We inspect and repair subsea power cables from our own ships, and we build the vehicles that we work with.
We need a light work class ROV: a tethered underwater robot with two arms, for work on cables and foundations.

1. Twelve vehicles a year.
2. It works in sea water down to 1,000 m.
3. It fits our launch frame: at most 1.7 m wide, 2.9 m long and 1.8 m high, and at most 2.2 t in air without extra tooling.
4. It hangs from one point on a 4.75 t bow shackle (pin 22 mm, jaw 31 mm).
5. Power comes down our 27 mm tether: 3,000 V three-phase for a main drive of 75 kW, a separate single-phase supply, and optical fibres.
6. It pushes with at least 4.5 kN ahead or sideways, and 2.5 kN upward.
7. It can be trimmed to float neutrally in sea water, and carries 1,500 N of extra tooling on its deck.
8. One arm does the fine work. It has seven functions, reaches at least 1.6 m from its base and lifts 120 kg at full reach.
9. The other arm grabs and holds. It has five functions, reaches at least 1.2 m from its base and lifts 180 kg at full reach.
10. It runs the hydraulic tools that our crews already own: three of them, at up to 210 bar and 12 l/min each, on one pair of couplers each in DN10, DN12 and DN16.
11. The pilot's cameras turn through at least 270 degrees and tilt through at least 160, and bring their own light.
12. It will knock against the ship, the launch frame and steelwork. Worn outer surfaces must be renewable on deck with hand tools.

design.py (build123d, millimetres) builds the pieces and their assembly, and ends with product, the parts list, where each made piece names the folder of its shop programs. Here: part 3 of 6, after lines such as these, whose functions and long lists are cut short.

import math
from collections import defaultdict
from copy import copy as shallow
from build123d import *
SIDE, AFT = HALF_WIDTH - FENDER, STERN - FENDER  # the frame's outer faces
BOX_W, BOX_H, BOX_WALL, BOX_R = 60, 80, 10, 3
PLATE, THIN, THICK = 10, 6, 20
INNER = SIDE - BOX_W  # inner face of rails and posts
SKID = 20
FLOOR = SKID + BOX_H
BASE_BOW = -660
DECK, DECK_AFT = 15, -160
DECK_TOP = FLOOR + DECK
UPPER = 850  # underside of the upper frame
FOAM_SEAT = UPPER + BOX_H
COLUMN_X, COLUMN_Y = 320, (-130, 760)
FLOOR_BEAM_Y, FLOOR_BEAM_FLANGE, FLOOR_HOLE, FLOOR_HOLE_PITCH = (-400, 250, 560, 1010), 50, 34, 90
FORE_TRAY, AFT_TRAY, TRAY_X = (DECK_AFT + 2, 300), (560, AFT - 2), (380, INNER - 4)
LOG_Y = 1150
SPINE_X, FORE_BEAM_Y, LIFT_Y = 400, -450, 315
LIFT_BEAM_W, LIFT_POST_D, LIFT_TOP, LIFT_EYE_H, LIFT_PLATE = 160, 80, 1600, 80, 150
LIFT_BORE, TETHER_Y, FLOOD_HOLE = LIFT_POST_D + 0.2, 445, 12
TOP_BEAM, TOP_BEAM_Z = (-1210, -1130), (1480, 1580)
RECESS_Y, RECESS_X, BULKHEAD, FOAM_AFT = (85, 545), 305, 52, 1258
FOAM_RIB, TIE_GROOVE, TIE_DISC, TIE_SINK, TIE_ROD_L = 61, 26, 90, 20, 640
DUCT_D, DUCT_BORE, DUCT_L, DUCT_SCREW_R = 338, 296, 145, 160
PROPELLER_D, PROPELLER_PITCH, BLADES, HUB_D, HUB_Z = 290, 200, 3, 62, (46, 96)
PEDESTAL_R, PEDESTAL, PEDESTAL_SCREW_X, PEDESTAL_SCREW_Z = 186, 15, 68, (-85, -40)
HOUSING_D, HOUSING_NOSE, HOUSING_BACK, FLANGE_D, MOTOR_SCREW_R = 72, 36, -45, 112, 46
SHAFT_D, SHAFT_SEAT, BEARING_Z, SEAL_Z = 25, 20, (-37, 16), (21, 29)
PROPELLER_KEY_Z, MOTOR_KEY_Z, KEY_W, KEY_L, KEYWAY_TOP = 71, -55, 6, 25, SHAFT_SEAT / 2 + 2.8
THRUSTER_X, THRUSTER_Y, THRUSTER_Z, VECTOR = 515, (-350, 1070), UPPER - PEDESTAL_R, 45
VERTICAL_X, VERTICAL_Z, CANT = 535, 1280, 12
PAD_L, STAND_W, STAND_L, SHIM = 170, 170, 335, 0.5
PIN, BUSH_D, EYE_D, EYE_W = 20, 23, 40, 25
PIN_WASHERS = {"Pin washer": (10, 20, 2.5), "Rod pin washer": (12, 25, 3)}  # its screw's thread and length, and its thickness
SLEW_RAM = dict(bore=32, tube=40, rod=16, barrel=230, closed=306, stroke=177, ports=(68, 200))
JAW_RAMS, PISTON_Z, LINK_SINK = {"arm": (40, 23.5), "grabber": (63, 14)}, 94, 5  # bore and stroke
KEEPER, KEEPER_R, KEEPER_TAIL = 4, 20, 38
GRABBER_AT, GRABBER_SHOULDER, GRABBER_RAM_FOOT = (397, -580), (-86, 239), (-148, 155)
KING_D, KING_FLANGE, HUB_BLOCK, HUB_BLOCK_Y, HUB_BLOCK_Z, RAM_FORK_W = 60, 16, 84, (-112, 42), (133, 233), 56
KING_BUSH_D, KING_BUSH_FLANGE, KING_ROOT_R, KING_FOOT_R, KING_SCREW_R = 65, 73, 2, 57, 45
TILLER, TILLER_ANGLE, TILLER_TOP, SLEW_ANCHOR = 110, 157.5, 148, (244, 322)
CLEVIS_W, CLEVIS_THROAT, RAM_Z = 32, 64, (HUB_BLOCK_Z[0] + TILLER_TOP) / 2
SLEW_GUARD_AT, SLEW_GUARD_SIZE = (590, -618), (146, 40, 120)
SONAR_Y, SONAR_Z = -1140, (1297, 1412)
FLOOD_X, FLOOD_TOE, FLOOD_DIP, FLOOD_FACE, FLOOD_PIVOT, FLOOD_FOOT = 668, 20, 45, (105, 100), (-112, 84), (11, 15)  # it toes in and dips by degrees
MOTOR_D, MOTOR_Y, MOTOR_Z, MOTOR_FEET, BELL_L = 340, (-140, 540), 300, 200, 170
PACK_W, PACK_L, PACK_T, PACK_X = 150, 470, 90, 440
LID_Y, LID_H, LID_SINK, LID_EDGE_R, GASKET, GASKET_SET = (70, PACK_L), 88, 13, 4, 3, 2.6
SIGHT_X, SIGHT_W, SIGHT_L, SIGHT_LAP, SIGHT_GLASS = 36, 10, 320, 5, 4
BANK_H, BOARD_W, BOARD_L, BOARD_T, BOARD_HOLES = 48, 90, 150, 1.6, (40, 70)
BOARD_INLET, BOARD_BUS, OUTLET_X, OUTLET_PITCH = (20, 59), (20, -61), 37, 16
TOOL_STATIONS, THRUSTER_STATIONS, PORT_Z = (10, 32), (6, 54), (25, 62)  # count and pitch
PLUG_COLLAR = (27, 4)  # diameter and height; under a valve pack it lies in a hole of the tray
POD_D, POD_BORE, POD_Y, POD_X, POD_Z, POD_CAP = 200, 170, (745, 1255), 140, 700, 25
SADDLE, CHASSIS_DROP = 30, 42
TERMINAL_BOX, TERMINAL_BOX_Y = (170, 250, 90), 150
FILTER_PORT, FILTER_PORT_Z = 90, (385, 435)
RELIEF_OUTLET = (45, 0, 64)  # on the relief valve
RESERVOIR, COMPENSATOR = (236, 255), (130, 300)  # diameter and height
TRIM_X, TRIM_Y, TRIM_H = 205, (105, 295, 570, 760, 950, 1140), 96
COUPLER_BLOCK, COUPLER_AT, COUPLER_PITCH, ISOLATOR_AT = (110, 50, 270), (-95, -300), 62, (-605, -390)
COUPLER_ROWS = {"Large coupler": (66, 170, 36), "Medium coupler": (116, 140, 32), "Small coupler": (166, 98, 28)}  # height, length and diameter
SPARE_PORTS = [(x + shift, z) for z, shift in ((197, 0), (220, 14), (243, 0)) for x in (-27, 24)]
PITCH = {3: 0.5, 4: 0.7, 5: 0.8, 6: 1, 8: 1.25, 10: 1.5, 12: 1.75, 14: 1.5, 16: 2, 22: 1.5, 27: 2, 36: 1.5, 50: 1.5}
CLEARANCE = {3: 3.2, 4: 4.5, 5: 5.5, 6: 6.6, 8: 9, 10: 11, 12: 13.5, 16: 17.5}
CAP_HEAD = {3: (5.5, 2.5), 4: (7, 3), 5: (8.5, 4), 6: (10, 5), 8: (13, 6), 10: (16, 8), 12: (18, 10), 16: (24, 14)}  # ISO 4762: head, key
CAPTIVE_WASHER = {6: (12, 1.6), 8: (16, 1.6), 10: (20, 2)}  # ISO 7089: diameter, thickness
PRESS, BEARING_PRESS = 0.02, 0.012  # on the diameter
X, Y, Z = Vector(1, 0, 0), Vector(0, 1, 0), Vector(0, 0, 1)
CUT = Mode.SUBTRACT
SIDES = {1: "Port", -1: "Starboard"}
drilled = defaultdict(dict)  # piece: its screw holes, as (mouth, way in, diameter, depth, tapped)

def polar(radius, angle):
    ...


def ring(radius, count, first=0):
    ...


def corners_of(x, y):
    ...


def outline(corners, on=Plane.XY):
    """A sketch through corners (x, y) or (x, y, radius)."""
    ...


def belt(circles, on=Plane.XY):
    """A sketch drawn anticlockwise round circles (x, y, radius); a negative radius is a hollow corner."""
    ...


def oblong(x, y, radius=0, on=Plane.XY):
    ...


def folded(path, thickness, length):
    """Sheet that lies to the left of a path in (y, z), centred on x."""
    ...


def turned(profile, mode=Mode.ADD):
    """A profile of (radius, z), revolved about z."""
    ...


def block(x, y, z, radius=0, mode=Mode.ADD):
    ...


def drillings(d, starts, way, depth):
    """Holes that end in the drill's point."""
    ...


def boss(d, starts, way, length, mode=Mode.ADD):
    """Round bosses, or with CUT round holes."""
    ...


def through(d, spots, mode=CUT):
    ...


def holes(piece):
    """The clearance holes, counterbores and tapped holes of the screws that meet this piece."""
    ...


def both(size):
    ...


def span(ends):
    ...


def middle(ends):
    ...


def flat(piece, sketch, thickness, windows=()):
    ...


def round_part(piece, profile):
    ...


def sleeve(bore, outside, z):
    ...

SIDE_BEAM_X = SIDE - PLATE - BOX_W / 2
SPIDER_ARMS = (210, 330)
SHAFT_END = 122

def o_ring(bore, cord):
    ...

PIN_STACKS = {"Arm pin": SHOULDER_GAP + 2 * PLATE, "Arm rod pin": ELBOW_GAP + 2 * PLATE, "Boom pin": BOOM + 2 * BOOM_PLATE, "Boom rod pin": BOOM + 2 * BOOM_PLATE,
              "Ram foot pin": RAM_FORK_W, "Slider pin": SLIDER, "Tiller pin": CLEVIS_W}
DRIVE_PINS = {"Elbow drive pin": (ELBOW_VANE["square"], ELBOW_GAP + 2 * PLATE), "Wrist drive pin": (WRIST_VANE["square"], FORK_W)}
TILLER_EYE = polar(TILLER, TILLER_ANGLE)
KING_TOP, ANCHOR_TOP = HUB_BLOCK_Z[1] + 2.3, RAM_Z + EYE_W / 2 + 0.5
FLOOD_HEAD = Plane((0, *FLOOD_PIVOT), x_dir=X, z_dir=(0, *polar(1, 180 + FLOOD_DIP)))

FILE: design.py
def make_flood_lamp():
    """A rectangular head with a round back, in a raked stirrup whose swivel foot stands on z = 0."""
    wide, high = FLOOD_FACE
    with BuildPart() as lamp:
        with BuildSketch(FLOOD_HEAD.offset(12)):
            RectangleRounded(wide, high, 4)
        extrude(amount=8)
        back = belt([(high / 2 - 4, 12, 0), (4 - high / 2, 12, 0), (0, -8, high / 2 - 12)], Plane(FLOOD_HEAD.origin, x_dir=FLOOD_HEAD.y_dir, z_dir=X))
        extrude(back, wide / 2 - 4, both=True)
        extrude(oblong(both(wide - 12), both(high - 12), 2, FLOOD_HEAD.offset(20)), 5, -FLOOD_HEAD.z_dir, mode=CUT)
        boss(8, [FLOOD_HEAD.from_local_coords((x, y, 16)) for x in both(wide - 30) for y in both(high + 2)], FLOOD_HEAD.z_dir, 4)
        block(both(wide + 10), (-20, 10), FLOOD_FOOT)
        boss(THICK - 1, [(0, 0, 0)], Z, FLOOD_FOOT[0])
        for side in SIDES:
            extrude(belt([(-20, FLOOD_FOOT[0], 0), *[(10, z, 0) for z in FLOOD_FOOT], (*FLOOD_PIVOT, 11)], Plane.YZ.offset(side * (wide / 2 + 1))), 4, X * side)
        boss(14, [(-wide / 2 - 10, *FLOOD_PIVOT)], X, wide + 20)
        boss(18, [(0, FLOOD_PIVOT[0], FLOOD_PIVOT[1] - 4)], Y, 70)
        holes("Flood lamp")
    return lamp.part


def make_flood_lamp_window():
    with BuildPart() as window:
        extrude(oblong(both(FLOOD_FACE[0] - 12), both(FLOOD_FACE[1] - 12), 2, FLOOD_HEAD.offset(15)), 4, FLOOD_HEAD.z_dir)
    return window.part


def make_sonar():
    low, high = SONAR_Z
    with BuildPart() as sonar:
        extrude(belt([(0, 0, 96), (86, 50, 10), (-86, 50, 10)], Plane.XY.offset(low)), high - low, Z)
        boss(100, [(0, 60, middle(SONAR_Z))], Y, 80)
        boss(22, [(0, 140, middle(SONAR_Z))], Y, 35)
        block(both(110), (15, 60), (high, TOP_BEAM_Z[0] - PLATE), 8)
        for angle in range(-150, -29, 20):  # the screws of the acoustic window
            out = Vector(polar(1, angle))
            boss(7, [out * 92 + Z * z for z in (low + 15, high - 15)], out, 6, CUT)
        holes("Sonar")
    return sonar.part


def make_depth_sensor():
    return round_part("Depth sensor", [(0, 0), (20, 0), (20, -65), (18, -65), (18, -85), (20, -85), (20, -118), (0, -118)])


# ================================================================ power unit: z runs aft from the motor's flange
MOTOR_L = span(MOTOR_Y)


def make_main_motor():
    r = MOTOR_D / 2
    with BuildPart() as motor:
        turned([(0, -MOTOR_L), (r, -MOTOR_L, 25), (r, -MOTOR_L + 60), (r - 8, -MOTOR_L + 60), (r - 8, -60), (r, -60), (r, 0), (24.05, 0), (24.05, -120), (91, -120),
                (91, -MOTOR_L + 120), (24.05, -MOTOR_L + 120), (24.05, -MOTOR_L + 40), (0, -MOTOR_L + 40)])
        for z in (-MOTOR_L + 70, -150):
            block(both(2 * MOTOR_FEET + 50), (DECK_TOP - MOTOR_Z, DECK_TOP - MOTOR_Z + 20), (z, z + 80))
            block(both(240), (DECK_TOP - MOTOR_Z, -100), (z + 10, z + 70))
        block(both(230), (100, r + 10), (TERMINAL_BOX_Y - MOTOR_Y[1] - 130, TERMINAL_BOX_Y - MOTOR_Y[1] + 130))
        block((-77, -27), (r - 40, r + 85), (-110, -60), 8)
        boss(18, [(r - 12, 0, -80)], X, 24)
        holes("Main motor")
    return motor.part


def keyed_shaft(d, z, key, rotor_d, rotor):
    with BuildPart() as shaft:
        boss(d + BEARING_PRESS, [(0, 0, z[0])], Z, span(z))
        boss(rotor_d, [(0, 0, rotor[0] + 0.1)], Z, span(rotor) - 0.2)
        block(both(12), (0, d / 2 + 3), key)
    return shaft.part


def make_main_motor_shaft():
    return keyed_shaft(48, (-MOTOR_L + 41, 80), (20, 75), 180, (-MOTOR_L + 120, -120))


def make_pump_shaft():
    return keyed_shaft(32, (90, BELL_L + 219), (95, 150), 110, (BELL_L + 80, BELL_L + 190))


def make_coupling():
    with BuildPart() as coupling:
        turned([(24, 15), (45, 15), (45, 65), (58, 65), (58, 105), (45, 105), (45, 155), (16, 155), (16, 80), (24, 80)])
        block(both(12), (0, 27.3), (15, 80), mode=CUT)
        block(both(12), (0, 19.3), (90, 155), mode=CUT)
    return coupling.part


def make_bell_housing():
    return round_part("Bell housing", [(85, 0), (165, 0), (165, 18), (100, 18), (100, BELL_L - 35), (125, BELL_L - 35), (125, BELL_L), (70, BELL_L), (70, BELL_L - 35),
                                       (85, BELL_L - 35)])


def make_pump():
    with BuildPart() as pump:
        boss(250, [(0, 0, BELL_L)], Z, 20)
        block(both(190), both(200), (BELL_L + 20, BELL_L + 300), 45)
        block(both(70), (100, 140), (BELL_L + 80, BELL_L + 220), 6)
        for side in SIDES:
            boss(50, [(side * 95, 0, BELL_L + 240)], X * side, 30)
        boss(32.1, [(0, 0, BELL_L)], Z, 220, CUT)
        boss(112, [(0, 0, BELL_L + 80)], Z, 110, CUT)
        holes("Pump")
    return pump.part


def make_filter():
    with BuildPart() as case:
        block(both(130), both(130), (0, 12), 12)
        turned([(0, 12), (48, 12), (48, 340), (66, 350), (66, 470), (78, 470), (78, 495), (0, 495)])
        for way in (X, Y):
            boss(36, [Z * z for z in FILTER_PORT_Z], -way, FILTER_PORT)
        holes("Filter")
    return case.part


def make_relief_valve():
    """A cartridge in a line body, with its setting screw under a cap. A lock nut on its stud aims the outlet"""
    reach, _, z = RELIEF_OUTLET
    with BuildPart() as valve:
        turned([(0, -16), (13.5, -16), (13.5, 24), (10, 24), (10, 135), (0, 135)])
        block(both(50), both(50), (24, 94), 4)
        extrude([hexagon(32, foot) for foot in (0, 94)], 14, Z)
        boss(36, [(0, 0, z)], X, reach)
    return valve.part


def compensator(piece, d, height, ports):
    """End plates, tie rods and the sprung piston; the clear barrel stands between the plates."""
    r = d / 2
    with BuildPart() as frame:
        turned([(0, 0), (r, 0), (r, 20), (r - 24, 20), (r - 24, 26), (r / 3, 26), (r / 3, 0.4 * height), (r - 25, 0.4 * height), (r - 25, 0.6 * height),
                (r - 32, 0.6 * height), (r - 32, height - 26), (r - 24, height - 26), (r - 24, height - 20), (r, height - 20), (r, height), (0, height)])
        boss(8, [(x, y, 20) for x, y in ring(r - 8, 6, 30)], Z, height - 12)
        block(both(30), both(r + 24), (height, height + d / 4), 6)
        for k, port in enumerate(ports):
            boss(port, [(0, (k - 1) * d / 5, height + d / 8)], -X, d / 3)
        boss(24, [(0, 0, height + d / 4)], Z, 8)
        holes(piece)
    return frame.part

def make_reservoir():
    """With a carrying handle, a bleed valve and the fittings of its gauge and fill lines on top."""
    d, top = RESERVOIR
    handle = [(72, 60, top - 5), (72, 60, top + 18), (38, 56, top + 102), (84, 46, top + 102), (110, 20, top + 18), (110, 20, top - 5)]
    with BuildPart() as reservoir:
        add(compensator("Reservoir", d, top, (20, 52, 38)))
        with BuildLine() as path:
            FilletPolyline(*handle, radius=12)
        with BuildSketch(Plane(handle[0])):
            Circle(4)
        sweep(path=path.line)
        with Locations((55, -40, top)):
            add(round_part(None, [(0, 0), (7, 0), (7, 42), (11, 42), (11, 72), (13, 72), (13, 82), (0, 82)]))
        for x, y, high in ((50, 5, 44), (40, -78, 40), (-40, -88, 34)):
            boss(16, [(x, y, top)], Z, high)
            extrude([Pos(x, y) * hexagon(22, top + z) for z in (0, high - 12)], 12, Z)
        extrude([Pos(*spot) * hexagon(13, top) for spot in ring(d / 2 - 8, 6, 30)], 7, Z)
    return reservoir.part


def make_reservoir_barrel():
    return sleeve(RESERVOIR[0] - 48, RESERVOIR[0] - 34, (20, RESERVOIR[1] - 20))


def make_compensator():
    return compensator("Compensator", *COMPENSATOR, (18, 18, 18))


def make_compensator_barrel():
    return sleeve(COMPENSATOR[0] - 48, COMPENSATOR[0] - 34, (20, COMPENSATOR[1] - 20))


# ================================================================ valve packs: y runs up the pack, z toward its lid
LID_RIM, LID_WALL = 24, 8
LID_SCREWS = [(side * (PACK_W - LID_RIM) / 2, middle(LID_Y) + 60 * k) for side in SIDES for k in range(-3, 4)]
GALLERY, RISER_X = [(0, PORT_Z[0]), (28, PORT_Z[1])], (-26, -40)  # pressure and return as (x, z), and the service drillings


def stations(count, pitch):
    return [middle(LID_Y) + pitch * (k - (count - 1) / 2) for k in range(count)]


def manifold(piece, count, pitch):
    """Pressure and return galleries run from end to end; each station has four drillings to its valve"""
    with BuildPart() as part:
        block(both(PACK_W), (0, PACK_L), (0, PACK_T))
        boss(18, [(x, PACK_L, z) for x, z in GALLERY], -Y, PACK_L, CUT)
        for x, z in zip(RISER_X, PORT_Z):
            drillings(9, [(-PACK_W / 2, y, z) for y in stations(count, pitch)], X, PACK_W / 2 + x + 5)
        for x, z in GALLERY + list(zip(RISER_X, PORT_Z)):
            boss(7, [(x, y, PACK_T) for y in stations(count, pitch)], -Z, PACK_T - z, CUT)
        holes(piece)
    return part.part


def make_tool_manifold():
    return manifold("Tool manifold", *TOOL_STATIONS)


def make_thruster_manifold():
    return manifold("Thruster manifold", *THRUSTER_STATIONS)


def lid_outline(inset, radius):
    return both(PACK_W - 2 * inset), (LID_Y[0] + inset, LID_Y[1] - inset), radius


def sight_outline(lap, z):
    return oblong([SIGHT_X + x for x in both(SIGHT_W + 2 * lap)], [middle(LID_Y) + y for y in both(SIGHT_L + 2 * lap)], SIGHT_W / 2 + lap, Plane.XY.offset(z))


def make_pack_lid():
    """Oil-filled, with a smoked window over the drivers' lights, bonded flush in a rebate."""
    with BuildPart() as lid:
        extrude(oblong(*lid_outline(0, 14)), LID_H, Z)
        fillet(lid.faces().sort_by(Axis.Z)[-1].edges(), LID_EDGE_R)
        extrude(oblong(*lid_outline(LID_RIM, 11)), LID_H - LID_WALL, Z, mode=CUT)
        extrude(sight_outline(SIGHT_LAP + 0.2, LID_H - SIGHT_GLASS), SIGHT_GLASS, Z, mode=CUT)
        extrude(sight_outline(0, 0), LID_H, Z, mode=CUT)
        holes("Pack lid")
    return lid.part


def make_sight_glass():
    return flat(None, sight_outline(SIGHT_LAP, 0), SIGHT_GLASS)


def make_pack_gasket():
    return flat("Pack gasket", oblong(*lid_outline(0, 14)), GASKET, [oblong(*lid_outline(LID_RIM, 11))])


def valve_bank(piece, count, pitch, boards):
    x, y, _ = lid_outline(LID_RIM + 2, 0)
    with BuildPart() as bank:
        block(x, y, (0, 12), 10)
        for at in stations(count, pitch):
            block(both(54), (at - pitch / 2 + 2, at + pitch / 2 - 2), (12, BANK_H - 6))
            boss(min(pitch - 8, 28), [(-34, at, 27)], X, 68)
        boss(7, [(dx, at + dy, 12) for at in boards for dx, dy in corners_of(*BOARD_HOLES)], Z, BANK_H - 12)
        holes(piece)
    return bank.part


TOOL_BOARDS, THRUSTER_BOARDS = (middle(LID_Y) - 80, middle(LID_Y) + 80), (middle(LID_Y) + 80,)


def make_tool_valve_bank():
    return valve_bank("Tool valve bank", *TOOL_STATIONS, TOOL_BOARDS)


def make_thruster_valve_bank():
    return valve_bank("Thruster valve bank", *THRUSTER_STATIONS, THRUSTER_BOARDS)


def make_driver_board():
    """Twelve low-side switches on an RS485 node"""
    return flat("Driver board", oblong(both(BOARD_W), both(BOARD_L)), BOARD_T)


def outlet_place(k):
    """The side of the board that channel k is on, and its y."""
    side = 1 if k < 6 else -1
    return side, side * OUTLET_PITCH * (k % 6 - 2.5) - 3


def hexagon(across, z):
    return outline(ring(across / math.sqrt(3), 6), Plane.XY.offset(z))


def stud_fitting(thread, depth, across, profile, bore):
    """A male thread below z = 0, a hexagon on it, and a round body above."""
    with BuildPart() as fitting:
        turned([(0, -depth), (thread / 2, -depth), (thread / 2, profile[0][1]), *profile, (0, profile[-1][1])])
        extrude(hexagon(across, 0), 0.6 * thread, Z)
        through(bore, [(0, 0)])
    return fitting.part


def make_tool_fitting():
    return stud_fitting(14, 11, 19, [(9.5, 14), (9.5, 28), (6, 28), (6, 36), (8, 36), (8, 68)], 5)


def make_main_fitting():
    return stud_fitting(22, 14, 27, [(13, 18), (13, 34), (9, 34), (9, 42), (12, 42), (12, 75)], 11)


def make_feed_fitting():
    return stud_fitting(27, 16, 32, [(16, 20), (16, 36), (11, 36), (11, 44), (16, 44), (16, 80)], 16)


def coupler(piece):
    """On an adapter, with its sleeve and the hexagon of its mating half."""
    _, length, d = COUPLER_ROWS[piece]
    r, (neck, waist, sleeve_end, nut) = d / 2, (round(length * share) for share in (0.2, 0.42, 0.7, 0.86))
    with BuildPart() as part:
        add(stud_fitting(22, 14, 27, [(r - 4, neck), (r - 4, waist), (r, waist), (r, sleeve_end), (r - 3, sleeve_end), (r - 3, nut)], 9))
        for z, high in ((neck, 0.12 * length), (nut, length - nut)):
            extrude(hexagon(d, z), high, Z)
        through(9, [(0, 0)])
    return part.part


def make_large_coupler():
    return coupler("Large coupler")


def make_medium_coupler():
    return coupler("Medium coupler")


def make_small_coupler():
    return coupler("Small coupler")


def make_port_plug():
    with BuildPart() as plug:
        boss(14, [(0, 0, 0)], -Z, 11)
        extrude(hexagon(19, 0), 12, Z)
    return plug.part


def make_gallery_plug():
    """Seals under its collar; DIN 908 sizes."""
    with BuildPart() as plug:
        boss(22, [(0, 0, 0)], -Z, 14)
        boss(PLUG_COLLAR[0], [(0, 0, 0)], Z, PLUG_COLLAR[1])
        extrude(hexagon(10, PLUG_COLLAR[1]), 7.5, -Z, mode=CUT)
    return plug.part


def make_connector():
    """A bulkhead socket with its keyed plug mated."""
    return stud_fitting(14, 8, 19, [(11, 12), (11, 36), (8, 36), (8, 62)], 4.5)


def make_power_connector():
    return stud_fitting(22, 14, 27, [(14, 18), (14, 40), (11, 40), (11, 70)], 9)


def make_tube_nipple():
    return stud_fitting(5, 6, 8, [(3.5, 4), (3.5, 6), (2.2, 6), (2.2, 18)], 2.5)


def make_earth_screw():
    return cap_screw(5, 10)


def make_earth_lock_washer():
    return sleeve(5.3, 10, (0, 0.6))


def make_earth_lug():
    with BuildPart() as lug:
        extrude(belt([(0, 0, 5), (10, 0, 2.5)]), 1, Z)
        boss(5.6, [(8, 0, 3)], X, 10)
        through(5.3, [(0, 0)])
    return lug.part


def make_tether_gland():
    return stud_fitting(36, 14, 46, [(24, 26), (24, 50), (18, 70)], 28)


def make_coupler_block():
    w, t, h = COUPLER_BLOCK
    with BuildPart() as part:
        block(both(w), both(t), (0, h))
        boss(11, [(x, -t / 2, z) for x, z in COUPLERS + SPARE_PORTS], Y, t, CUT)
        holes("Coupler block")
    return part.part


COUPLERS = [(x, z) for z, _, _ in COUPLER_ROWS.values() for x in both(COUPLER_PITCH)]

# ================================================================ pressure cans: z runs aft from the front face of the tube
POD_L, POD_SEAT, SPIGOT = span(POD_Y), POD_BORE + 2, 20
O_RING_GROOVE = (8, 14.5, 3.9)  # from, to and depth, for a 5 mm cord
POD_SOCKETS = [polar(66, angle) for angle in range(-30, 211, 30)] + ring(28, 5, 90)
TRANSFORMER_SCREWS = ring(70, 3, 30)
CHASSIS_END, CHASSIS_FLANGE, CHASSIS_SCREWS = POD_L - 35, -CHASSIS_DROP - 24, [(x, -CHASSIS_DROP - 15) for x in both(60)]
CHASSIS = [(CHASSIS_FLANGE, SPIGOT), (-CHASSIS_DROP, SPIGOT, 6), (-CHASSIS_DROP, CHASSIS_END, 6), (CHASSIS_FLANGE, CHASSIS_END)]
POD_UNITS = {"DC supply": (100, 55, (195, 295)), "Multiplexer": (100, 70, (305, 385)), "Gyro compass": (70, 60, (395, 460))}  # wide, high, from and to


def make_pod_tube():
    r, bore, seat = POD_D / 2, POD_BORE / 2, POD_SEAT / 2
    end = [(bore, SPIGOT + 4), (seat, SPIGOT + 4), (seat, 4), (seat + 1.3, 0), (r, 0)]
    return round_part("Pod tube", end + [(x, POD_L - z) for x, z in end[::-1]])


def pod_cap(piece):
    r, seat = POD_D / 2 + 9, POD_SEAT / 2 - 0.05
    near, far, depth = O_RING_GROOVE
    return round_part(piece, [(0, -POD_CAP), (r - 2, -POD_CAP), (r, -POD_CAP + 2), (r, 0), (seat, 0), (seat, near), (seat - depth, near), (seat - depth, far),
                              (seat, far), (seat, SPIGOT - 1), (seat - 1, SPIGOT), (0, SPIGOT)])


def make_pod_blank_cap():
    return pod_cap("Pod blank cap")


def socket_cap(piece, sockets):
    with BuildPart() as cap:
        add(pod_cap(piece))
        through(9, sockets)
    return cap.part


def make_pod_socket_cap():
    return socket_cap("Pod socket cap", POD_SOCKETS)


def make_transformer_cap():
    return socket_cap("Transformer cap", POD_SOCKETS[3:6:2])


def make_pod_o_ring():
    return o_ring(164, 5)


def make_pod_saddle():
    top = UPPER - POD_Z
    with BuildPart() as saddle:
        extrude(belt([(-POD_X, 0, 122), (POD_X, 0, 122), (POD_X + 100, top, 0), (-POD_X - 100, top, 0)]), SADDLE, Z)
        through(POD_D + 0.4, [(-POD_X, 0), (POD_X, 0)])
        holes("Pod saddle")
    return saddle.part


def make_pod_chassis():
    with BuildPart() as chassis:
        folded(CHASSIS, 3, 100)
        holes("Pod chassis")
    return chassis.part


def make_chassis_disc():
    """Slides in the tube's bore, and carries the far end of the chassis."""
    return flat("Chassis disc", Circle(POD_BORE / 2 - 0.5), PLATE)


def pod_unit(piece):
    wide, high, z = POD_UNITS[piece]
    with BuildPart() as unit:
        block(both(wide), (-CHASSIS_DROP, high - CHASSIS_DROP), z, 3)
        holes(piece)
    return unit.part


def make_dc_supply():
    return pod_unit("DC supply")


def make_multiplexer():
    return pod_unit("Multiplexer")


def make_gyro_compass():
    return pod_unit("Gyro compass")


def make_standoff():
    with BuildPart() as standoff:
        extrude(hexagon(5.5, 0), 10, Z)
        boss(3, [(0, 0, 0)], -Z, 6)
        holes("Standoff")
    return standoff.part


def make_transformer():
    """Its foot is screwed to blind holes in the cap, down three flutes in its side."""
    with BuildPart() as transformer:
        turned([(20, 0), (80, 0), (80, 300, 15), (20, 300)])
        boss(26, [(x, y, 12) for x, y in TRANSFORMER_SCREWS], Z, 300, CUT)
        holes("Transformer")
    return transformer.part


# ================================================================ termination box and small gear
def terminal_room():
    w, length, _ = TERMINAL_BOX
    return oblong(both(w - 30), both(length - 30), 14)


def terminal_rim():
    return oblong(both(TERMINAL_BOX[0]), both(TERMINAL_BOX[1]), 14)


def oil_box_body(piece):
    w, length, h = TERMINAL_BOX
    with BuildPart() as box:
        block(both(w + 56), both(length), (0, 16), 14)
        extrude(terminal_rim(), h, Z)
        extrude(Pos(0, 0, 16) * terminal_room(), h, Z, mode=CUT)
        holes(piece)
    return box.part


def make_termination_box():
    return oil_box_body("Termination box")


def make_junction_box():
    return oil_box_body("Junction box")


def make_box_gasket():
    return flat("Box gasket", terminal_rim(), GASKET, [terminal_room()])


def make_box_lid():
    return flat("Box lid", terminal_rim(), 12)


TERMINALS = [15 * k - 37.5 for k in range(6)]


def make_terminal_rail():
    with BuildPart() as rail:
        block(both(120), both(30), (0, 4))
        for x in TERMINALS:
            block((x - 6.5, x + 6.5), both(44), (4, 42))
        holes("Terminal rail")
    return rail.part


def make_isolating_valve():
    """Cuts the oil to the arm, and shuts when its pilot pressure fails"""
    with BuildPart() as valve:
        block(both(100), (-35, 65), (0, 120), 6)
        boss(22, [(x, y + 15, 120) for x, y in corners_of(25, 25)], Z, 25)
        boss(18, [(50, y, 60) for y in (0, 30)], X, 15)
        boss(14, [(x, -35, 30) for x in (-18, 0, 18)], -Y, 10)
        holes("Isolating valve")
    return valve.part


def make_doppler_log():
    return round_part("Doppler log", [(0, 0), (62, 0), (62, 170, 12), (12, 170), (12, 205), (0, 205)])


def make_anode():
    with BuildPart() as anode:
        block(both(150), both(50), (0, 25), 12)
        holes("Anode")
    return anode.part


def make_trim_weight():
    with BuildPart() as weight:
        block(both(100), both(180), (0, TRIM_H), 10)
        holes("Trim weight")
    return weight.part


# ================================================================ standard fasteners
def cap_screw(d, length):
    head, key = CAP_HEAD[d]
    with BuildPart() as screw:
        turned([(0, -length), (d / 2 - 0.3, -length), (d / 2, 0.3 - length), (d / 2, 0), (head / 2, 0), (head / 2, d), (0, d)])
        extrude(hexagon(key, d), 0.55 * d, -Z, mode=CUT)
    return screw.part


def washer_screw(d, length):
    """A cap screw with a captive washer, which bears on z = 0."""
    outside, thickness = CAPTIVE_WASHER[d]
    with BuildPart() as screw:
        add(Pos(0, 0, thickness) * cap_screw(d, length))
        boss(outside, [(0, 0, 0)], Z, thickness)
    return screw.part


def oversize(d):
    """A dowel's diameter: tight by twice what a reamer scatters, at a strain of a quarter per cent at most."""
    return round(d + min(0.03, d / 400), 3)


def dowel(d, length):
    r = oversize(d) / 2
    return round_part(None, [(0, 0), (r - 1, 0), (r, 1), (r, length - 1), (r - 1, length), (0, length)])


def make_lock_nut():
    with BuildPart() as nut:
        extrude(hexagon(24, 0), 14.8, Z)
        boss(22, [(0, 0, 14.8)], Z, 4.8)
        through(16, [(0, 0)])
    return nut.part


def make_washer():
    return sleeve(17, 30, (0, 3))


def make_tie_rod():
    return round_part(None, [(0, -TIE_ROD_L), (8, -TIE_ROD_L), (8, 0), (0, 0)])


# ================================================================ benches
places, bodies = defaultdict(list), {"vehicle": []}
joins, joints, loops, drives, tools, barrels = [], [], [], [], [], {}
ORIGIN = Location()


def frame(origin, x_dir, z_dir):
    return Location(Plane(origin, x_dir=x_dir, z_dir=z_dir))


def listed(vector):
    return [round(value, 8) for value in vector]


def place_of(copy):
    piece, _, number = copy.rpartition("-")
    return piece, places[piece][int(number) - 1]


def note_hole(copy, mouth, way, d, depth, tapped=False):
    piece, at = place_of(copy)
    back = at.inverse()
    start = (back * Pos(mouth)).position
    inward = (back * Pos(mouth + way)).position - start
    drilled[piece][(*[round(value, 2) + 0 for value in (*start, *inward)], d)] = (start, inward, d, depth, tapped)


class Bench:
    """A sub-assembly: its place in the vehicle, the body that it moves with, and its steps in order."""

    def __init__(self, name, at=ORIGIN, body="vehicle", steps=None):
        self.name, self.at, self.body, self.steps = name, at, body, [] if steps is None else steps

    def on(self, at=ORIGIN, body=None):
        """The same bench, seen from another frame or for another body."""
        return Bench(self.name, self.at * at, body or self.body, self.steps)

    def aside(self, name, at=ORIGIN, body=None):
        """A bench for something that is built aside and then mounted here."""
        return Bench(name, self.at * at, body or self.body)

    def point(self, *p):
        return (self.at * Pos(*p)).position

    def way(self, vector):
        return self.point(vector) - self.at.position

    def place(self, piece, at=ORIGIN, body=None):
        places[piece].append(self.at * at)
        copy = f"{piece}-{len(places[piece])}"
        bodies.setdefault(body or self.body, []).append(copy)
        return copy

    def stop(self, point, way=None):
        """A point of a cable on this bench's body, and the way that it runs there."""
        return self.body, self.point(point), way and self.way(way).normalized()

    def step(self, copies, way=None, travel=0):
        self.steps.append({"put": copies} | ({"from": listed(self.way(way)), "travel": travel} if way else {}))

    def slip(self, copies, *moves):
        """A step of several straight moves, listed from the place outward."""
        self.steps.append({"put": copies, "path": [listed(self.way(move)) for move in moves]})

    def put(self, piece, at=ORIGIN, way=None, travel=0, body=None, **joined):
        copy = self.place(piece, at, body)
        self.step([copy], way, travel)
        joins.extend([copy, other, how] for how, others in joined.items() for other in others)
        return copy

    def unit(self, pieces, at=ORIGIN, way=None, travel=0, parts=(None, None), slid=0):
        """The two parts of a bought unit, each on its own body."""
        copies = [self.place(piece, at * Pos(shift, 0, 0), body) for piece, body, shift in zip(pieces, parts, (0, slid))]
        self.step(copies, way, travel)
        return copies

    def group(self, other):
        self.steps.append({"group": other.name, "steps": other.steps})
        return "@" + other.name

    def mount(self, other, way=None, travel=0):
        self.step([self.group(other)], way, travel)

    def drill(self, copy, spots, way, d, depth, tapped=False):
        for spot in spots:
            note_hole(copy, self.point(spot), self.way(way), d, depth, tapped)

    def screws(self, d, length, heads, out, grip, clamped, into, sink=0, washer=False):
        """Cap screws with their heads at these points; they pass grip of the clamped copies, and sink is a counterbore over each head."""
        heads = [Vector(head) for head in heads]
        piece = f"Washer screw M{d}x{length}" if washer else f"Screw M{d}x{length}" + (", thread lock" if grip < d else "")
        for copy in clamped:
            self.drill(copy, heads, -out, CLEARANCE[d], grip + 1)
        if sink:
            self.drill(clamped[0], heads, out, CAPTIVE_WASHER[d][0] + 2 if washer else math.ceil(CAP_HEAD[d][0] + 1.5), sink)
        self.drill(into, [head - out * grip for head in heads], -out, d, math.ceil(length - grip + 3.2 * PITCH[d]), True)
        self.step([self.place(piece, Location(Plane(head, z_dir=out))) for head in heads], out, length + sink + 2)

    def studs(self, piece, d, depth, spots, out, into):
        """Fittings that screw into ports of their own thread."""
        self.drill(into, spots, -out, d, depth, True)
        copies = [self.place(piece, Location(Plane(spot, z_dir=out))) for spot in spots]
        self.step(copies, out, depth + 2)
        return copies

    def nipple(self, spot, out, into, depth):
        """A nipple for a compensator's tube, on a drilling of this depth."""
        self.drill(into, [spot], -out, 4, depth)
        return self.studs("Tube nipple", 5, 9, [spot], out, into)[0]

    def earth(self, spot, out, toward, into):
        """A lug on a toothed washer, which bites through the coat, under a screw of its own. Returns the stop for its wire."""
        seat = self.on(frame(spot, toward, out))
        seat.drill(into, [(0, 0, 0)], -Z, 5, 11, True)
        for piece, z in (("Earth lock washer", 0), ("Earth lug", 0.6), ("Earth screw", 1.6)):
            seat.put(piece, Pos(0, 0, z), Z, 15)
        return seat.stop((18, 0, 3.6), X)

    def link_screw(self, spot, out, into):
        self.drill(into, [spot], -out, 8, LINK_SINK)
        self.drill(into, [Vector(spot) - out * LINK_SINK], -out, 5, 8, True)
        self.put("Link screw", Location(Plane(spot, z_dir=out)), out, 15)

    def hose_clamp(self, into):
        self.screws(5, 25, [(0, 0, 14)], Z, 14, [self.put("Hose clamp", way=Z, travel=20)], into)

    def keeper(self, pin, end, out, washer="Pin washer"):
        d, length, thickness = PIN_WASHERS[washer]
        self.put(washer, Location(Plane(end, z_dir=out)), out, 10)
        self.screws(d, length, [Vector(end) + out * thickness], out, thickness, [], pin)

    def pin(self, piece, x, y, washer="Pin washer"):
        """A headed pin along z, with its washer and screw."""
        half = PIN_STACKS[piece] / 2
        self.keeper(self.put(piece, Pos(x, y, half), Z, 2 * half + 5), (x, y, -half - 0.5), -Z, washer)

    def drive_pin(self, piece, cheek, tail):
        """A square pin along z, held by a keeper on the cheek; tail is the keeper's angle."""
        half = DRIVE_PINS[piece][1] / 2
        pin, seat = self.put(piece, way=Z, travel=2 * half + 5), self.on(Pos(0, 0, half) * Rot(0, 0, tail))
        keeper = seat.put("Pin keeper", way=Z, travel=10)
        for x, into in ((0, pin), (KEEPER_TAIL, cheek)):
            seat.screws(6, 12 if into == cheek else 16, [(x, 0, KEEPER)], Z, KEEPER, [keeper], into)

    def joint(self, name, on, moves, at, axis, limits=None, kind="hinge", **more):
        joints.append({"name": name, "type": kind, "on": on, "moves": moves, "at": listed(self.point(at)), "axis": listed(self.way(axis))}
                      | ({"range": list(limits)} if limits else {}) | more)

    def loop(self, between, at, axis, **slot):
        loops.append({"between": between, "at": listed(self.point(at)), "axis": listed(self.way(axis)), **slot})


def drive(joint, by, rated, peak, speed, brake=True):
    # No axis has a brake of its own: trapped oil holds the hydraulic ones
    drives.append({"joint": joint, "by": by, "rated": rated, "peak": peak, "speed": speed, "brake": brake})


def along_y(x, z, up=Z):
    return frame((x, 0, z), Y, up)


def side_view(side, inner, thickness):
    """For a plate drawn in (y, z), with its inner face at this distance from the keel."""
    return frame((inner if side > 0 else -inner - thickness, 0, 0), Y, X)


ship = Bench("vehicle")

# ---------------------------------------------------------------- base frame, TIG welded
BASE_Z, UPPER_Z, RAIL_X = SKID + BOX_H / 2, UPPER + BOX_H / 2, SIDE - BOX_W / 2
base = ship.aside("base")
bow_beam = base.put("Bow beam", Pos(0, BASE_BOW + BOX_W / 2, BASE_Z))
bow_plugs = {side: base.put("Beam plug", frame((side * SIDE, BASE_BOW + BOX_W / 2, BASE_Z), Z, -X * side), X * side, 30, weld=[bow_beam]) for side in SIDES}
rails = {side: base.put("Base rail", along_y(side * RAIL_X, BASE_Z), Z, 100, weld=[bow_beam]) for side in SIDES}
stern_beam = base.put("Stern beam", Pos(0, AFT - BOX_W / 2, BASE_Z), Z, 100, weld=rails.values())
column_beams = [base.put("Column beam", Pos(0, y, BASE_Z), Z, 100, weld=rails.values()) for y in COLUMN_Y]
floor_beams = [base.put("Floor beam", Pos(0, y, BASE_Z), Z, 100, weld=rails.values()) for y in FLOOR_BEAM_Y]
doubler = base.put("Deck doubler", Pos(GRABBER_AT[0], 0, FLOOR - THICK), Z, 50, weld=[bow_beam])
deck = base.put("Deck", Pos(0, 0, FLOOR), Z, 50, weld=[bow_beam, doubler, floor_beams[0]])
base.put("Slew guard", frame((*SLEW_GUARD_AT, DECK_TOP + SLEW_GUARD_SIZE[2] / 2), Z, -Y), Z, 50, weld=[deck])
centre_tray = base.put("Centre tray", Pos(0, 0, FLOOR), Z, 50, weld=[*column_beams, *floor_beams[1:], stern_beam])
fore_trays = {side: base.put("Fore tray", Pos(side * middle(TRAY_X), 0, FLOOR), Z, 50, weld=[column_beams[0], floor_beams[1]]) for side in SIDES}
aft_trays = {side: base.put("Aft tray", Pos(side * middle(TRAY_X), 0, FLOOR), Z, 50, weld=[column_beams[1], *floor_beams[2:], stern_beam]) for side in SIDES}
ship.mount(base)
for side in SIDES:
    for y in (-15, 160, 430, 900, 1140):
        anode = ship.put("Anode", frame((side * INNER, y, BASE_Z), Y, -X * side), -X * side, 60)
        ship.screws(8, 35, [(side * (INNER - 25), y + dy, BASE_Z) for dy in both(100)], -X * side, 25, [anode], rails[side])

# ---------------------------------------------------------------- power unit and termination box
power = ship.aside("power unit", frame((0, MOTOR_Y[1], MOTOR_Z), -X, Y))
main_motor = power.unit(["Main motor", "Main motor shaft"], parts=(None, "pump drive"))
power.put("Coupling", way=Z, travel=80, body="pump drive", press=[main_motor[1]])
bell = power.put("Bell housing", way=Z, travel=170)
power.screws(12, 40, [(x, y, 18) for x, y in ring(148, 4, 45)], Z, 18, [bell], main_motor[0])
pump = power.unit(["Pump", "Pump shaft"], way=Z, travel=100, parts=(None, "pump drive"))
joins.append(["Coupling-1", pump[1], "press"])
power.screws(12, 40, [(x, y, BELL_L + 20) for x, y in ring(114, 2, 0)], Z, 20, [pump[0]], bell)
power.joint("pump drive", "vehicle", "pump drive", (0, 0, 0), Z)
drive("pump drive", main_motor, 402, 900, 10680, False)  # 75 kW at 1780 rpm
ship.mount(power, Z, 400)
ship.screws(12, 35, [(side * MOTOR_FEET, y, DECK_TOP + 20) for side in SIDES for y in (MOTOR_Y[0] + 110, MOTOR_Y[1] - 110)], Z, 20, [main_motor[0]], centre_tray)

BOX_SIDE, BOX_END, BOX_TOP, BOX_PORT_Z = TERMINAL_BOX[0] / 2, TERMINAL_BOX[1] / 2, TERMINAL_BOX[2], 53


def oil_box(piece, at, seat, fills, *walls):
    """An oil-filled box with a terminal rail under a clear lid; walls are its fittings as (piece, thread, spots, way out). Returns its bench."""
    bench = ship.on(at)
    box = bench.put(piece, way=Z, travel=50)
    bench.screws(10, 30, [(x, y, 16) for x, y in corners_of(100, 100)], Z, 16, [box], seat)
    bench.screws(4, 10, [(x, 0, 20) for x in both(108)], Z, 4, [bench.put("Terminal rail", Pos(0, 0, 16), Z, 90)], box)
    bench.fills = [bench.nipple((x, -BOX_END, BOX_PORT_Z), -Y, box, 16) for x in fills]
    if piece == "Termination box":
        bench.earths = [bench.earth((0, 55, 16), Z, -X, box), bench.earth((BOX_SIDE + 15, 50, 16), Z, X, box)]
    bench.fittings = [copy for fitting, thread, spots, out in walls for copy in bench.studs(fitting, thread, 18, [(*spot, BOX_PORT_Z) for spot in spots], out, box)]
    covers = [bench.put("Box gasket", Pos(0, 0, BOX_TOP - 0.2), Z, 20), bench.put("Box lid", Pos(0, 0, BOX_TOP + GASKET_SET), Z, 20)]
    spots = [(side * (BOX_SIDE - 7.5), y) for side in SIDES for y in (-90, 0, 90)] + corners_of(28, BOX_END - 7.5)
    bench.screws(6, 25, [(x, y, BOX_TOP + GASKET_SET + 12) for x, y in spots], Z, GASKET_SET + 12, covers, box, washer=True)
    return bench


termination = oil_box("Termination box", Pos(0, TERMINAL_BOX_Y, MOTOR_Z + MOTOR_D / 2 + 10), main_motor[0], [0], ("Tether gland", 36, [(0, BOX_END)], Y),
                      ("Power connector", 22, [(52, BOX_END), (-52, BOX_END)], Y), ("Connector", 14, [(BOX_SIDE, -30)], X))
tether_gland, motor_outlet, transformer_outlet, fibre_outlet = termination.fittings
frame_earths = [ship.earth((400, y, DECK_TOP), Z, -X, fore_trays[1]) for y in (200, 230, 260)]
JUNCTION_WALL = ("Connector", 14, [(-BOX_SIDE, 30 * k - 75) for k in range(6)], -X)
fore_box = oil_box("Junction box", Pos(185, -290, DECK_TOP), deck, (-45, 45), JUNCTION_WALL)
aft_box = oil_box("Junction box", Pos(545, 875, DECK_TOP), aft_trays[1], (-45, 45), JUNCTION_WALL)
fore_junction, aft_junction = fore_box.fittings, aft_box.fittings
isolator = ship.on(Pos(*ISOLATOR_AT, DECK_TOP))
isolator.screws(10, 30, [(x, -22, -DECK) for x in both(70)], -Z, DECK, [deck], isolator.put("Isolating valve", way=Z, travel=50))


# ---------------------------------------------------------------- valve packs, filters, compensators
def fit_board(bench, posts):
    board = bench.put("Driver board", way=Z, travel=30)
    for (x, y), post in zip(corners_of(*BOARD_HOLES), posts):
        bench.screws(3, 6, [(x, y, BOARD_T)], Z, BOARD_T, [board], post)


def valve_pack(name, side, y, count, pitch, boards, fitting, thread):
    pack = ship.aside(f"{name.lower()} valve pack", frame((side * PACK_X, y, DECK_TOP), Y * side, X * side))
    body = pack.put(f"{name} manifold")
    pack.ports = pack.studs(fitting, thread, thread - 3 if thread > 14 else 16, [(-PACK_W / 2, at, z) for at in stations(count, pitch) for z in PORT_Z], -X, body)
    pack.feed, pack.back = pack.studs("Feed fitting", 27, 23, [(x, PACK_L, z) for x, z in GALLERY], Y, body)
    pack.studs("Gallery plug", 22, 19, [(x, 0, z) for x, z in GALLERY], -Y, body)
    bank = pack.put(f"{name} valve bank", Pos(0, 0, PACK_T), Z, 20)
    between = sorted({pitch, 100 // pitch * pitch, 166})  # between the stations, against the oil's push on the bank
    pack.screws(6, 25, [(x, middle(LID_Y) + dy, PACK_T + 12) for at in between for x, dy in corners_of(40, at)], Z, 12, [bank], body)
    for at in boards:
        fit_board(pack.on(Pos(0, at, PACK_T + BANK_H)), [bank] * 4)
    gasket, glazed = pack.put("Pack gasket", Pos(0, 0, PACK_T - 0.2), Z, 70), pack.aside(f"{name.lower()} pack lid", Pos(0, 0, PACK_T + GASKET_SET))
    lid = glazed.put("Pack lid")
    glazed.put("Sight glass", Pos(0, 0, LID_H - SIGHT_GLASS), Z, 10, glue=[lid])
    pack.mount(glazed, Z, 70)
    grip = GASKET_SET + LID_H - LID_SINK
    pack.screws(6, 90, [(x, at, PACK_T + grip) for x, at in LID_SCREWS], Z, grip, [lid, gasket], body, LID_SINK, True)
    pack.drill(lid, [(0, PACK_L, PACK_T + 65)], -Y, 9, LID_RIM)
    pack.socket, = pack.studs("Connector", 14, 13, [(0, PACK_L, PACK_T + 65)], Y, lid)
    pack.fill = pack.nipple((-28, PACK_L, PACK_T + 50), Y, lid, LID_RIM)
    pack.drill(fore_trays[side], [(x, 0, z) for x, z in GALLERY], -Y, PLUG_COLLAR[0] + 3, DECK)
    ship.mount(pack, Z, 500)
    ship.on(pack.at).screws(12, 35, [(x, -DECK, PACK_T / 2) for x in both(110)], -Y, DECK, [fore_trays[side]], body)
    return pack


tool_pack = valve_pack("Tool", 1, -3, *TOOL_STATIONS, TOOL_BOARDS, "Tool fitting", 14)
thruster_pack = valve_pack("Thruster", -1, 150, *THRUSTER_STATIONS, THRUSTER_BOARDS, "Main fitting", 22)

FILTER_AT, RESERVOIR_AT, COMPENSATORS_AT = (560, 660), (560, 1120), [(600, 230), (-600, 880), (-450, 940), (-600, 1110), (-450, 1150)]
filters = {}
for side in SIDES:
    x, y = side * FILTER_AT[0], FILTER_AT[1]
    filters[side] = ship.put("Filter", Pos(x, y, DECK_TOP) * Rot(0, 0, 0 if side > 0 else 90), Z, 100)
    ship.screws(10, 30, [(x + d, y, FLOOR) for d in both(56)], -Z, DECK, [aft_trays[side]], filters[side])
relief_valve = ship.on(frame((FILTER_AT[0], FILTER_AT[1] - FILTER_PORT, DECK_TOP + FILTER_PORT_Z[0]), -X, -Y))
relief_valve.drill(filters[1], [(0, 0, 0)], -Z, 27, 23, True)
relief_valve.put("Relief valve", way=Z, travel=25)
for piece, (x, y), pitch, seat in [("Reservoir", RESERVOIR_AT, 120, aft_trays[1]), ("Compensator", COMPENSATORS_AT[0], 70, fore_trays[1]),
                                   *[("Compensator", at, 70, aft_trays[-1]) for at in COMPENSATORS_AT[1:]]]:
    vessel = ship.unit([piece, f"{piece} barrel"], Pos(x, y, DECK_TOP), Z, 100)
    ship.screws(8, 25, [(x + dx, y, FLOOR) for dx in both(pitch)], -Z, DECK, [seat], vessel[0])
log = ship.put("Doppler log", Pos(0, LOG_Y, DECK_TOP), Z, 100)
ship.screws(6, 25, [(x, LOG_Y + y, FLOOR) for x, y in ring(53, 3)], -Z, DECK, [centre_tray], log)
for y in TRIM_Y:  # to port, against the arm; they come off as payload goes on
    weight = ship.place("Trim weight", Pos(TRIM_X, y, DECK_TOP))
    ship.slip([weight], X * 40, Z * 150)
    ship.screws(10, 110, [(TRIM_X, y + dy, DECK_TOP + TRIM_H) for dy in both(100)], Z, TRIM_H, [weight], centre_tray)
couplers = ship.on(Pos(*COUPLER_AT, DECK_TOP))
coupler_block = couplers.put("Coupler block", way=Z, travel=100)
couplers.screws(10, 30, [(x, 0, -DECK) for x in both(80)], -Z, DECK, [deck], coupler_block)
for piece, (z, _, _) in COUPLER_ROWS.items():
    couplers.studs(piece, 22, 19, [(x, -COUPLER_BLOCK[1] / 2, z) for x in both(COUPLER_PITCH)], -Y, coupler_block)
for way in SIDES:
    couplers.studs("Port plug", 14, 16, [(x, way * COUPLER_BLOCK[1] / 2, z) for x, z in SPARE_PORTS], Y * way, coupler_block)
coupler_feeds = couplers.studs("Tool fitting", 14, 16, [(x, COUPLER_BLOCK[1] / 2, z) for x, z in COUPLERS], Y, coupler_block)


# ---------------------------------------------------------------- five-function grabber: the turret
def cylinder(bench, name, pieces, ram, foot, eye, axis, on, driven, way, travel):
    """A cylinder that swings on its foot's pin, and closes a loop at its rod's."""
    stroke = (eye - foot).length - ram["closed"]
    parts = (f"{name} barrel", f"{name} rod")
    copies = bench.unit(pieces, frame(foot, eye - foot, axis), way, travel, parts, stroke)
    bench.joint(f"{name} swing", on, parts[0], foot, axis, (-100, 100))
    bench.joint(f"{name} stroke", *parts, eye, (eye - foot).normalized(), (round(-stroke, 1), round(ram["stroke"] - stroke, 1)), "slide")
    bench.loop([parts[1], driven], eye, axis)
    barrels[name] = bench.on(frame(foot, eye - foot, axis), parts[0])
    return copies


grabber = ship.on(Pos(*GRABBER_AT, 0))
king = grabber.put("King post", way=Z, travel=50)
grabber.screws(10, 20, [(x, y, DECK_TOP + 5.5) for x, y in ring(KING_SCREW_R, 6)], Z, 5.5, [king], deck, KING_FLANGE - 5.5)
grabber.drill(doubler, [(x, y, FLOOR) for x, y in ring(KING_SCREW_R, 6) if y > -1], -Z, FLOOD_HOLE, THICK)
anchor = grabber.put("Anchor post", Pos(*SLEW_ANCHOR, 0), Z, 50)
grabber.drill(deck, [(*SLEW_ANCHOR, DECK_TOP)], -Z, PIN, DECK)
grabber.put("Pin washer", frame((*SLEW_ANCHOR, FLOOR), X, -Z), -Z, 120)
grabber.screws(10, 20, [(*SLEW_ANCHOR, FLOOR - 2.5)], -Z, 3, [], anchor)
yoke = grabber.aside("grabber turret", body="grabber turret")
hub = yoke.put("Grabber hub")
for z, way in zip(HUB_BLOCK_Z, (-Z, Z)):
    yoke.put("King bush", frame((0, 0, z), X, way), way, 35, press=[hub])
for side in SIDES:
    yoke.put("Pin bush", frame((side * HUB_BLOCK / 2, *GRABBER_SHOULDER), Y, X * side), X * side, 15, press=[hub])
slew_ends = Vector(*SLEW_ANCHOR, RAM_Z), Vector(*TILLER_EYE, RAM_Z)
slew_ram = cylinder(yoke, "slew cylinder", ["Slew cylinder barrel", "Slew cylinder rod"], SLEW_RAM, *slew_ends, Z, "vehicle", "grabber turret",
                    (slew_ends[0] - slew_ends[1]).normalized(), 60)

yoke.on(frame(slew_ends[1], X, -Z)).pin("Tiller pin", 0, 0)
grabber.mount(yoke, Z, 120)
grabber.screws(10, 25, [(0, 0, KING_TOP + 8)], Z, 8, [grabber.put("King cap", Pos(0, 0, KING_TOP), Z, 20)], king)
grabber.keeper(anchor, (*SLEW_ANCHOR, ANCHOR_TOP), Z)
grabber.joint("grabber slew", "vehicle", "grabber turret", (0, 0, middle(HUB_BLOCK_Z)), Z, (-80, 25))
drive("grabber slew", slew_ram, 740, 1750, 25)  # pulling at the end of its swing, and pushing in the middle

# ---------------------------------------------------------------- upper frame, TIG welded
upper = ship.aside("upper frame")
fore_cross = upper.put("Fore cross beam", Pos(0, FORE_BEAM_Y, UPPER_Z))
spines = {side: upper.put("Spine", along_y(side * SPINE_X, UPPER_Z), Z, 100, weld=[fore_cross]) for side in SIDES}
aft_cross = upper.put("Aft cross beam", Pos(0, AFT - BOX_W / 2, UPPER_Z), Z, 100, weld=spines.values())
inner_beams = [upper.put("Inner beam", Pos(0, y, UPPER_Z), Z, 100, weld=spines.values()) for y in COLUMN_Y]
lift_beam = upper.put("Lift beam", Pos(0, LIFT_Y, UPPER_Z), Z, 100, weld=spines.values())
side_beams, pads, stands, column_plugs, thruster_places = {}, {}, {}, [], {}
for side in SIDES:
    for end, (piece, cross) in enumerate((("Fore side beam", fore_cross), ("Aft side beam", aft_cross))):
        side_beams[side, end] = upper.put(piece, along_y(side * SIDE_BEAM_X, UPPER_Z, Z * side), X * side, 100, weld=[cross])
        wash = Vector(-side * math.cos(math.radians(VECTOR)), (2 * end - 1) * math.sin(math.radians(VECTOR)))
        thruster_places[side, end] = frame((side * THRUSTER_X, THRUSTER_Y[end], THRUSTER_Z), Z.cross(wash), wash)
        pad_y, up = THRUSTER_Y[end] + wash.Y * middle(PEDESTAL_SCREW_Z), side * (1 - 2 * end)
        pads[side, end] = upper.put("Thruster pad", frame((0, pad_y, UPPER + THICK * (up < 0)), X * side, Z * up), -Z, 50, weld=[spines[side], side_beams[side, end]])
    wash = Vector(-side * math.sin(math.radians(CANT)), 0, math.cos(math.radians(CANT)))
    inboard = wash.cross(Y * side)
    centre = Vector(side * VERTICAL_X, middle(RECESS_Y), VERTICAL_Z)
    thruster_places[side, 2] = frame(centre, inboard.cross(wash), wash)
    on_stand = centre + inboard * (PEDESTAL_R + THICK / 2)
    foot = on_stand - wash * ((on_stand.Z - FOAM_SEAT) / wash.Z)
    pads[side, 2] = upper.put("Thruster stand", frame(foot, wash, inboard.cross(wash)), Z, 50, weld=[spines[side]])
    for y, beam, seat in zip(COLUMN_Y, inner_beams, column_beams):
        column = upper.put("Column", frame((side * COLUMN_X, y, 0), Z, X), -Z, 50, weld=[beam])
        column_plugs.append((side * COLUMN_X, y, seat, upper.put("Beam plug", Pos(side * COLUMN_X, y, FLOOR), -Z, 30, weld=[column])))
lift = upper.on(Pos(0, LIFT_Y, UPPER))
lift_plate = lift.put("Lift plate", Pos(0, 0, -THICK), -Z, 20)
lift.screws(10, 40, [(x, y, -THICK) for x, y in corners_of(58, 58)], -Z, THICK, [lift_plate], lift_beam)
welded_post = lift.aside("lift post")
lift_post = welded_post.put("Lift post")
welded_post.put("Lift eye", frame((-THICK / 2, 0, LIFT_TOP - LIFT_EYE_H - UPPER), Y, X), Z, 20, weld=[lift_post])
lift.mount(welded_post, Z, 100)
lift.screws(12, 45, [(x, y, -THICK) for x, y in corners_of(19, 19)], -Z, THICK, [lift_plate], lift_post)
cleat = lift.put("Tether cleat", Pos(0, LIFT_BEAM_W / 2, BOX_H / 2), Y, 30)
lift.screws(10, 90, [(x, TETHER_Y - LIFT_Y + 20, BOX_H / 2) for x in both(44)], Y, TETHER_Y - LIFT_Y - LIFT_BEAM_W / 2 + 20, [cleat], lift_beam)


# ---------------------------------------------------------------- thrusters
def thruster(name, at, pad):
    unit = upper.aside(f"{name} thruster", at)
    rotor = f"{name} propeller"
    spindle = unit.aside(f"{name} spindle", body=rotor)
    shaft = spindle.put("Propeller shaft")
    cups = []
    for z, way in zip(BEARING_Z, (-Z, Z)):
        cup, cone = spindle.unit(["Taper bearing cup", "Taper bearing cone"], frame((0, 0, z), X, -way), way, 130, ("vehicle", rotor))
        joins.append([cone, shaft, "press"])
        cups.append(cup)
    spindle.put("Key", frame((0, SHAFT_SEAT / 2 - 3.5, MOTOR_KEY_Z), X, Y), Y, 10)
    spider = unit.put("Spider", Pos(0, 0, -THICK))
    pedestal = unit.put("Pedestal", frame((0, PEDESTAL_R - PEDESTAL, -THICK / 2), X, Y), Y, 20, weld=[spider])
    housing = unit.put("Bearing housing", way=-Z, travel=70)
    unit.mount(spindle, -Z, 180)
    joins.extend([cup, housing, "press"] for cup in cups)
    unit.put("Shaft seal", frame((0, 0, SEAL_Z[0] + 7), X, -Z), Z, 110, press=[housing])
    unit.put("Shaft seal", Pos(0, 0, SEAL_Z[1]), Z, 110, press=[housing])
    retainer = unit.put("Seal retainer", Pos(0, 0, HOUSING_NOSE), Z, 100)
    unit.screws(4, 12, [(x, y, HOUSING_NOSE + 4) for x, y in ring(29, 3, 90)], Z, 4, [retainer], housing)
    unit.put("Bearing shim", Pos(0, 0, BEARING_Z[0] - SHIM), -Z, 45)
    nipple = unit.nipple((0, -FLANGE_D / 2, -25), -Y, housing, 34)
    sealed = unit.aside(f"{name} motor")
    motor = sealed.unit(["Thruster motor", "Thruster motor shaft"], parts=(None, rotor))
    sealed.put("Motor O ring", Pos(0, 0, -41), Z, 10)
    unit.mount(sealed, -Z, 50)
    unit.screws(8, 55, [(x, y, HOUSING_BACK - 14) for x, y in ring(MOTOR_SCREW_R, 4, 45)], -Z, -THICK - HOUSING_BACK + 14, [motor[0], housing], spider)
    turning = unit.on(body=rotor)
    turning.put("Key", frame((0, SHAFT_SEAT / 2 - 3.5, PROPELLER_KEY_Z), X, Y), Y, 10)
    turning.put("Propeller", way=Z, travel=90)
    turning.put("Washer", Pos(0, 0, HUB_Z[1]), Z, 30)
    turning.put("Lock nut", Pos(0, 0, HUB_Z[1] + 3), Z, 30)
    cap = turning.put("Propeller cap", way=Z, travel=30)
    turning.screws(6, 35, [(0, 0, SHAFT_END + 24)], Z, 24, [cap], shaft, 8, True)
    duct = unit.put("Duct", way=Z, travel=170)
    unit.screws(6, 40, [(*polar(DUCT_SCREW_R, angle), -THICK) for angle in (78, 102, *SPIDER_ARMS)], -Z, THICK, [spider], duct)
    unit.joint(rotor, "vehicle", rotor, (0, 0, 0), Z)
    drive(rotor, motor, 75, 100, 11400, False)  # 28 cm3 gives 111 N m at 250 bar before losses, and takes 53 l/min at 1900 rpm
    upper.mount(unit, *((X * math.copysign(1, at.position.X), 400) if "vertical" in name else (-Z, 400)))
    upper.on(at).screws(12, 30, [(side * PEDESTAL_SCREW_X, PEDESTAL_R - PEDESTAL, z) for side in SIDES for z in PEDESTAL_SCREW_Z], -Y, PEDESTAL, [pedestal], pad)
    return nipple


thruster_nipples = {(side, end): thruster(f"{SIDES[side].lower()} {('bow', 'stern', 'vertical')[end]}", at, pads[side, end]) for (side, end), at in thruster_places.items()}

# ---------------------------------------------------------------- electronics pod to port, transformer to starboard
cans = upper.aside("pressure cans", frame((0, POD_Y[0], POD_Z), -X, Y))
saddles = [cans.put("Pod saddle"), None]
tubes = {side: cans.put("Pod tube", Pos(-side * POD_X, 0, 0), Z, 50) for side in SIDES}
saddles[1] = cans.put("Pod saddle", Pos(0, 0, POD_L - SADDLE), Z, 50)


def cap_bench(piece, at):
    bench = cans.aside(f"{piece.lower()} {len(places[piece]) + 1}", at)
    cap = bench.put(piece)
    bench.put("Pod O ring", Pos(0, 0, middle(O_RING_GROOVE)), Z, 15)
    return bench, cap


def close_can(bench, cap, side, travel):
    here = Bench(cans.name, bench.at, steps=cans.steps)
    here.mount(bench, -Z, travel)
    here.screws(6, 40, [(x, y, -POD_CAP) for x, y in ring(93, 4, 45)], -Z, POD_CAP, [cap], tubes[side])


pod, pod_front = cap_bench("Pod socket cap", Pos(-POD_X, 0, 0))
pod_sockets = pod.studs("Connector", 14, 13, [(x, y, -POD_CAP) for x, y in POD_SOCKETS], -Z, pod_front)
pod_earth = pod.earth((0, -48, -POD_CAP), -Z, -Y, pod_front)
chassis = pod.put("Pod chassis", way=Z, travel=20)
pod.screws(5, 16, [(x, y, SPIGOT + 3) for x, y in CHASSIS_SCREWS], Z, 3, [chassis], pod_front)
pod.screws(5, 12, [(x, y, CHASSIS_END - 3) for x, y in CHASSIS_SCREWS], -Z, 3, [chassis], pod.put("Chassis disc", Pos(0, 0, CHASSIS_END), Z, 20))
lamp_board = pod.on(frame((0, 10 - CHASSIS_DROP, 110), X, Y))
fit_board(lamp_board, lamp_board.studs("Standoff", 3, 6, [(x, y, -10) for x, y in corners_of(*BOARD_HOLES)], Z, chassis))
for piece, (wide, _, z) in POD_UNITS.items():
    pod.screws(4, 10, [(x, -CHASSIS_DROP - 3, middle(z)) for x in both(wide - 24)], -Y, 3, [chassis], pod.put(piece, way=Y, travel=20))
close_can(pod, pod_front, 1, POD_L)
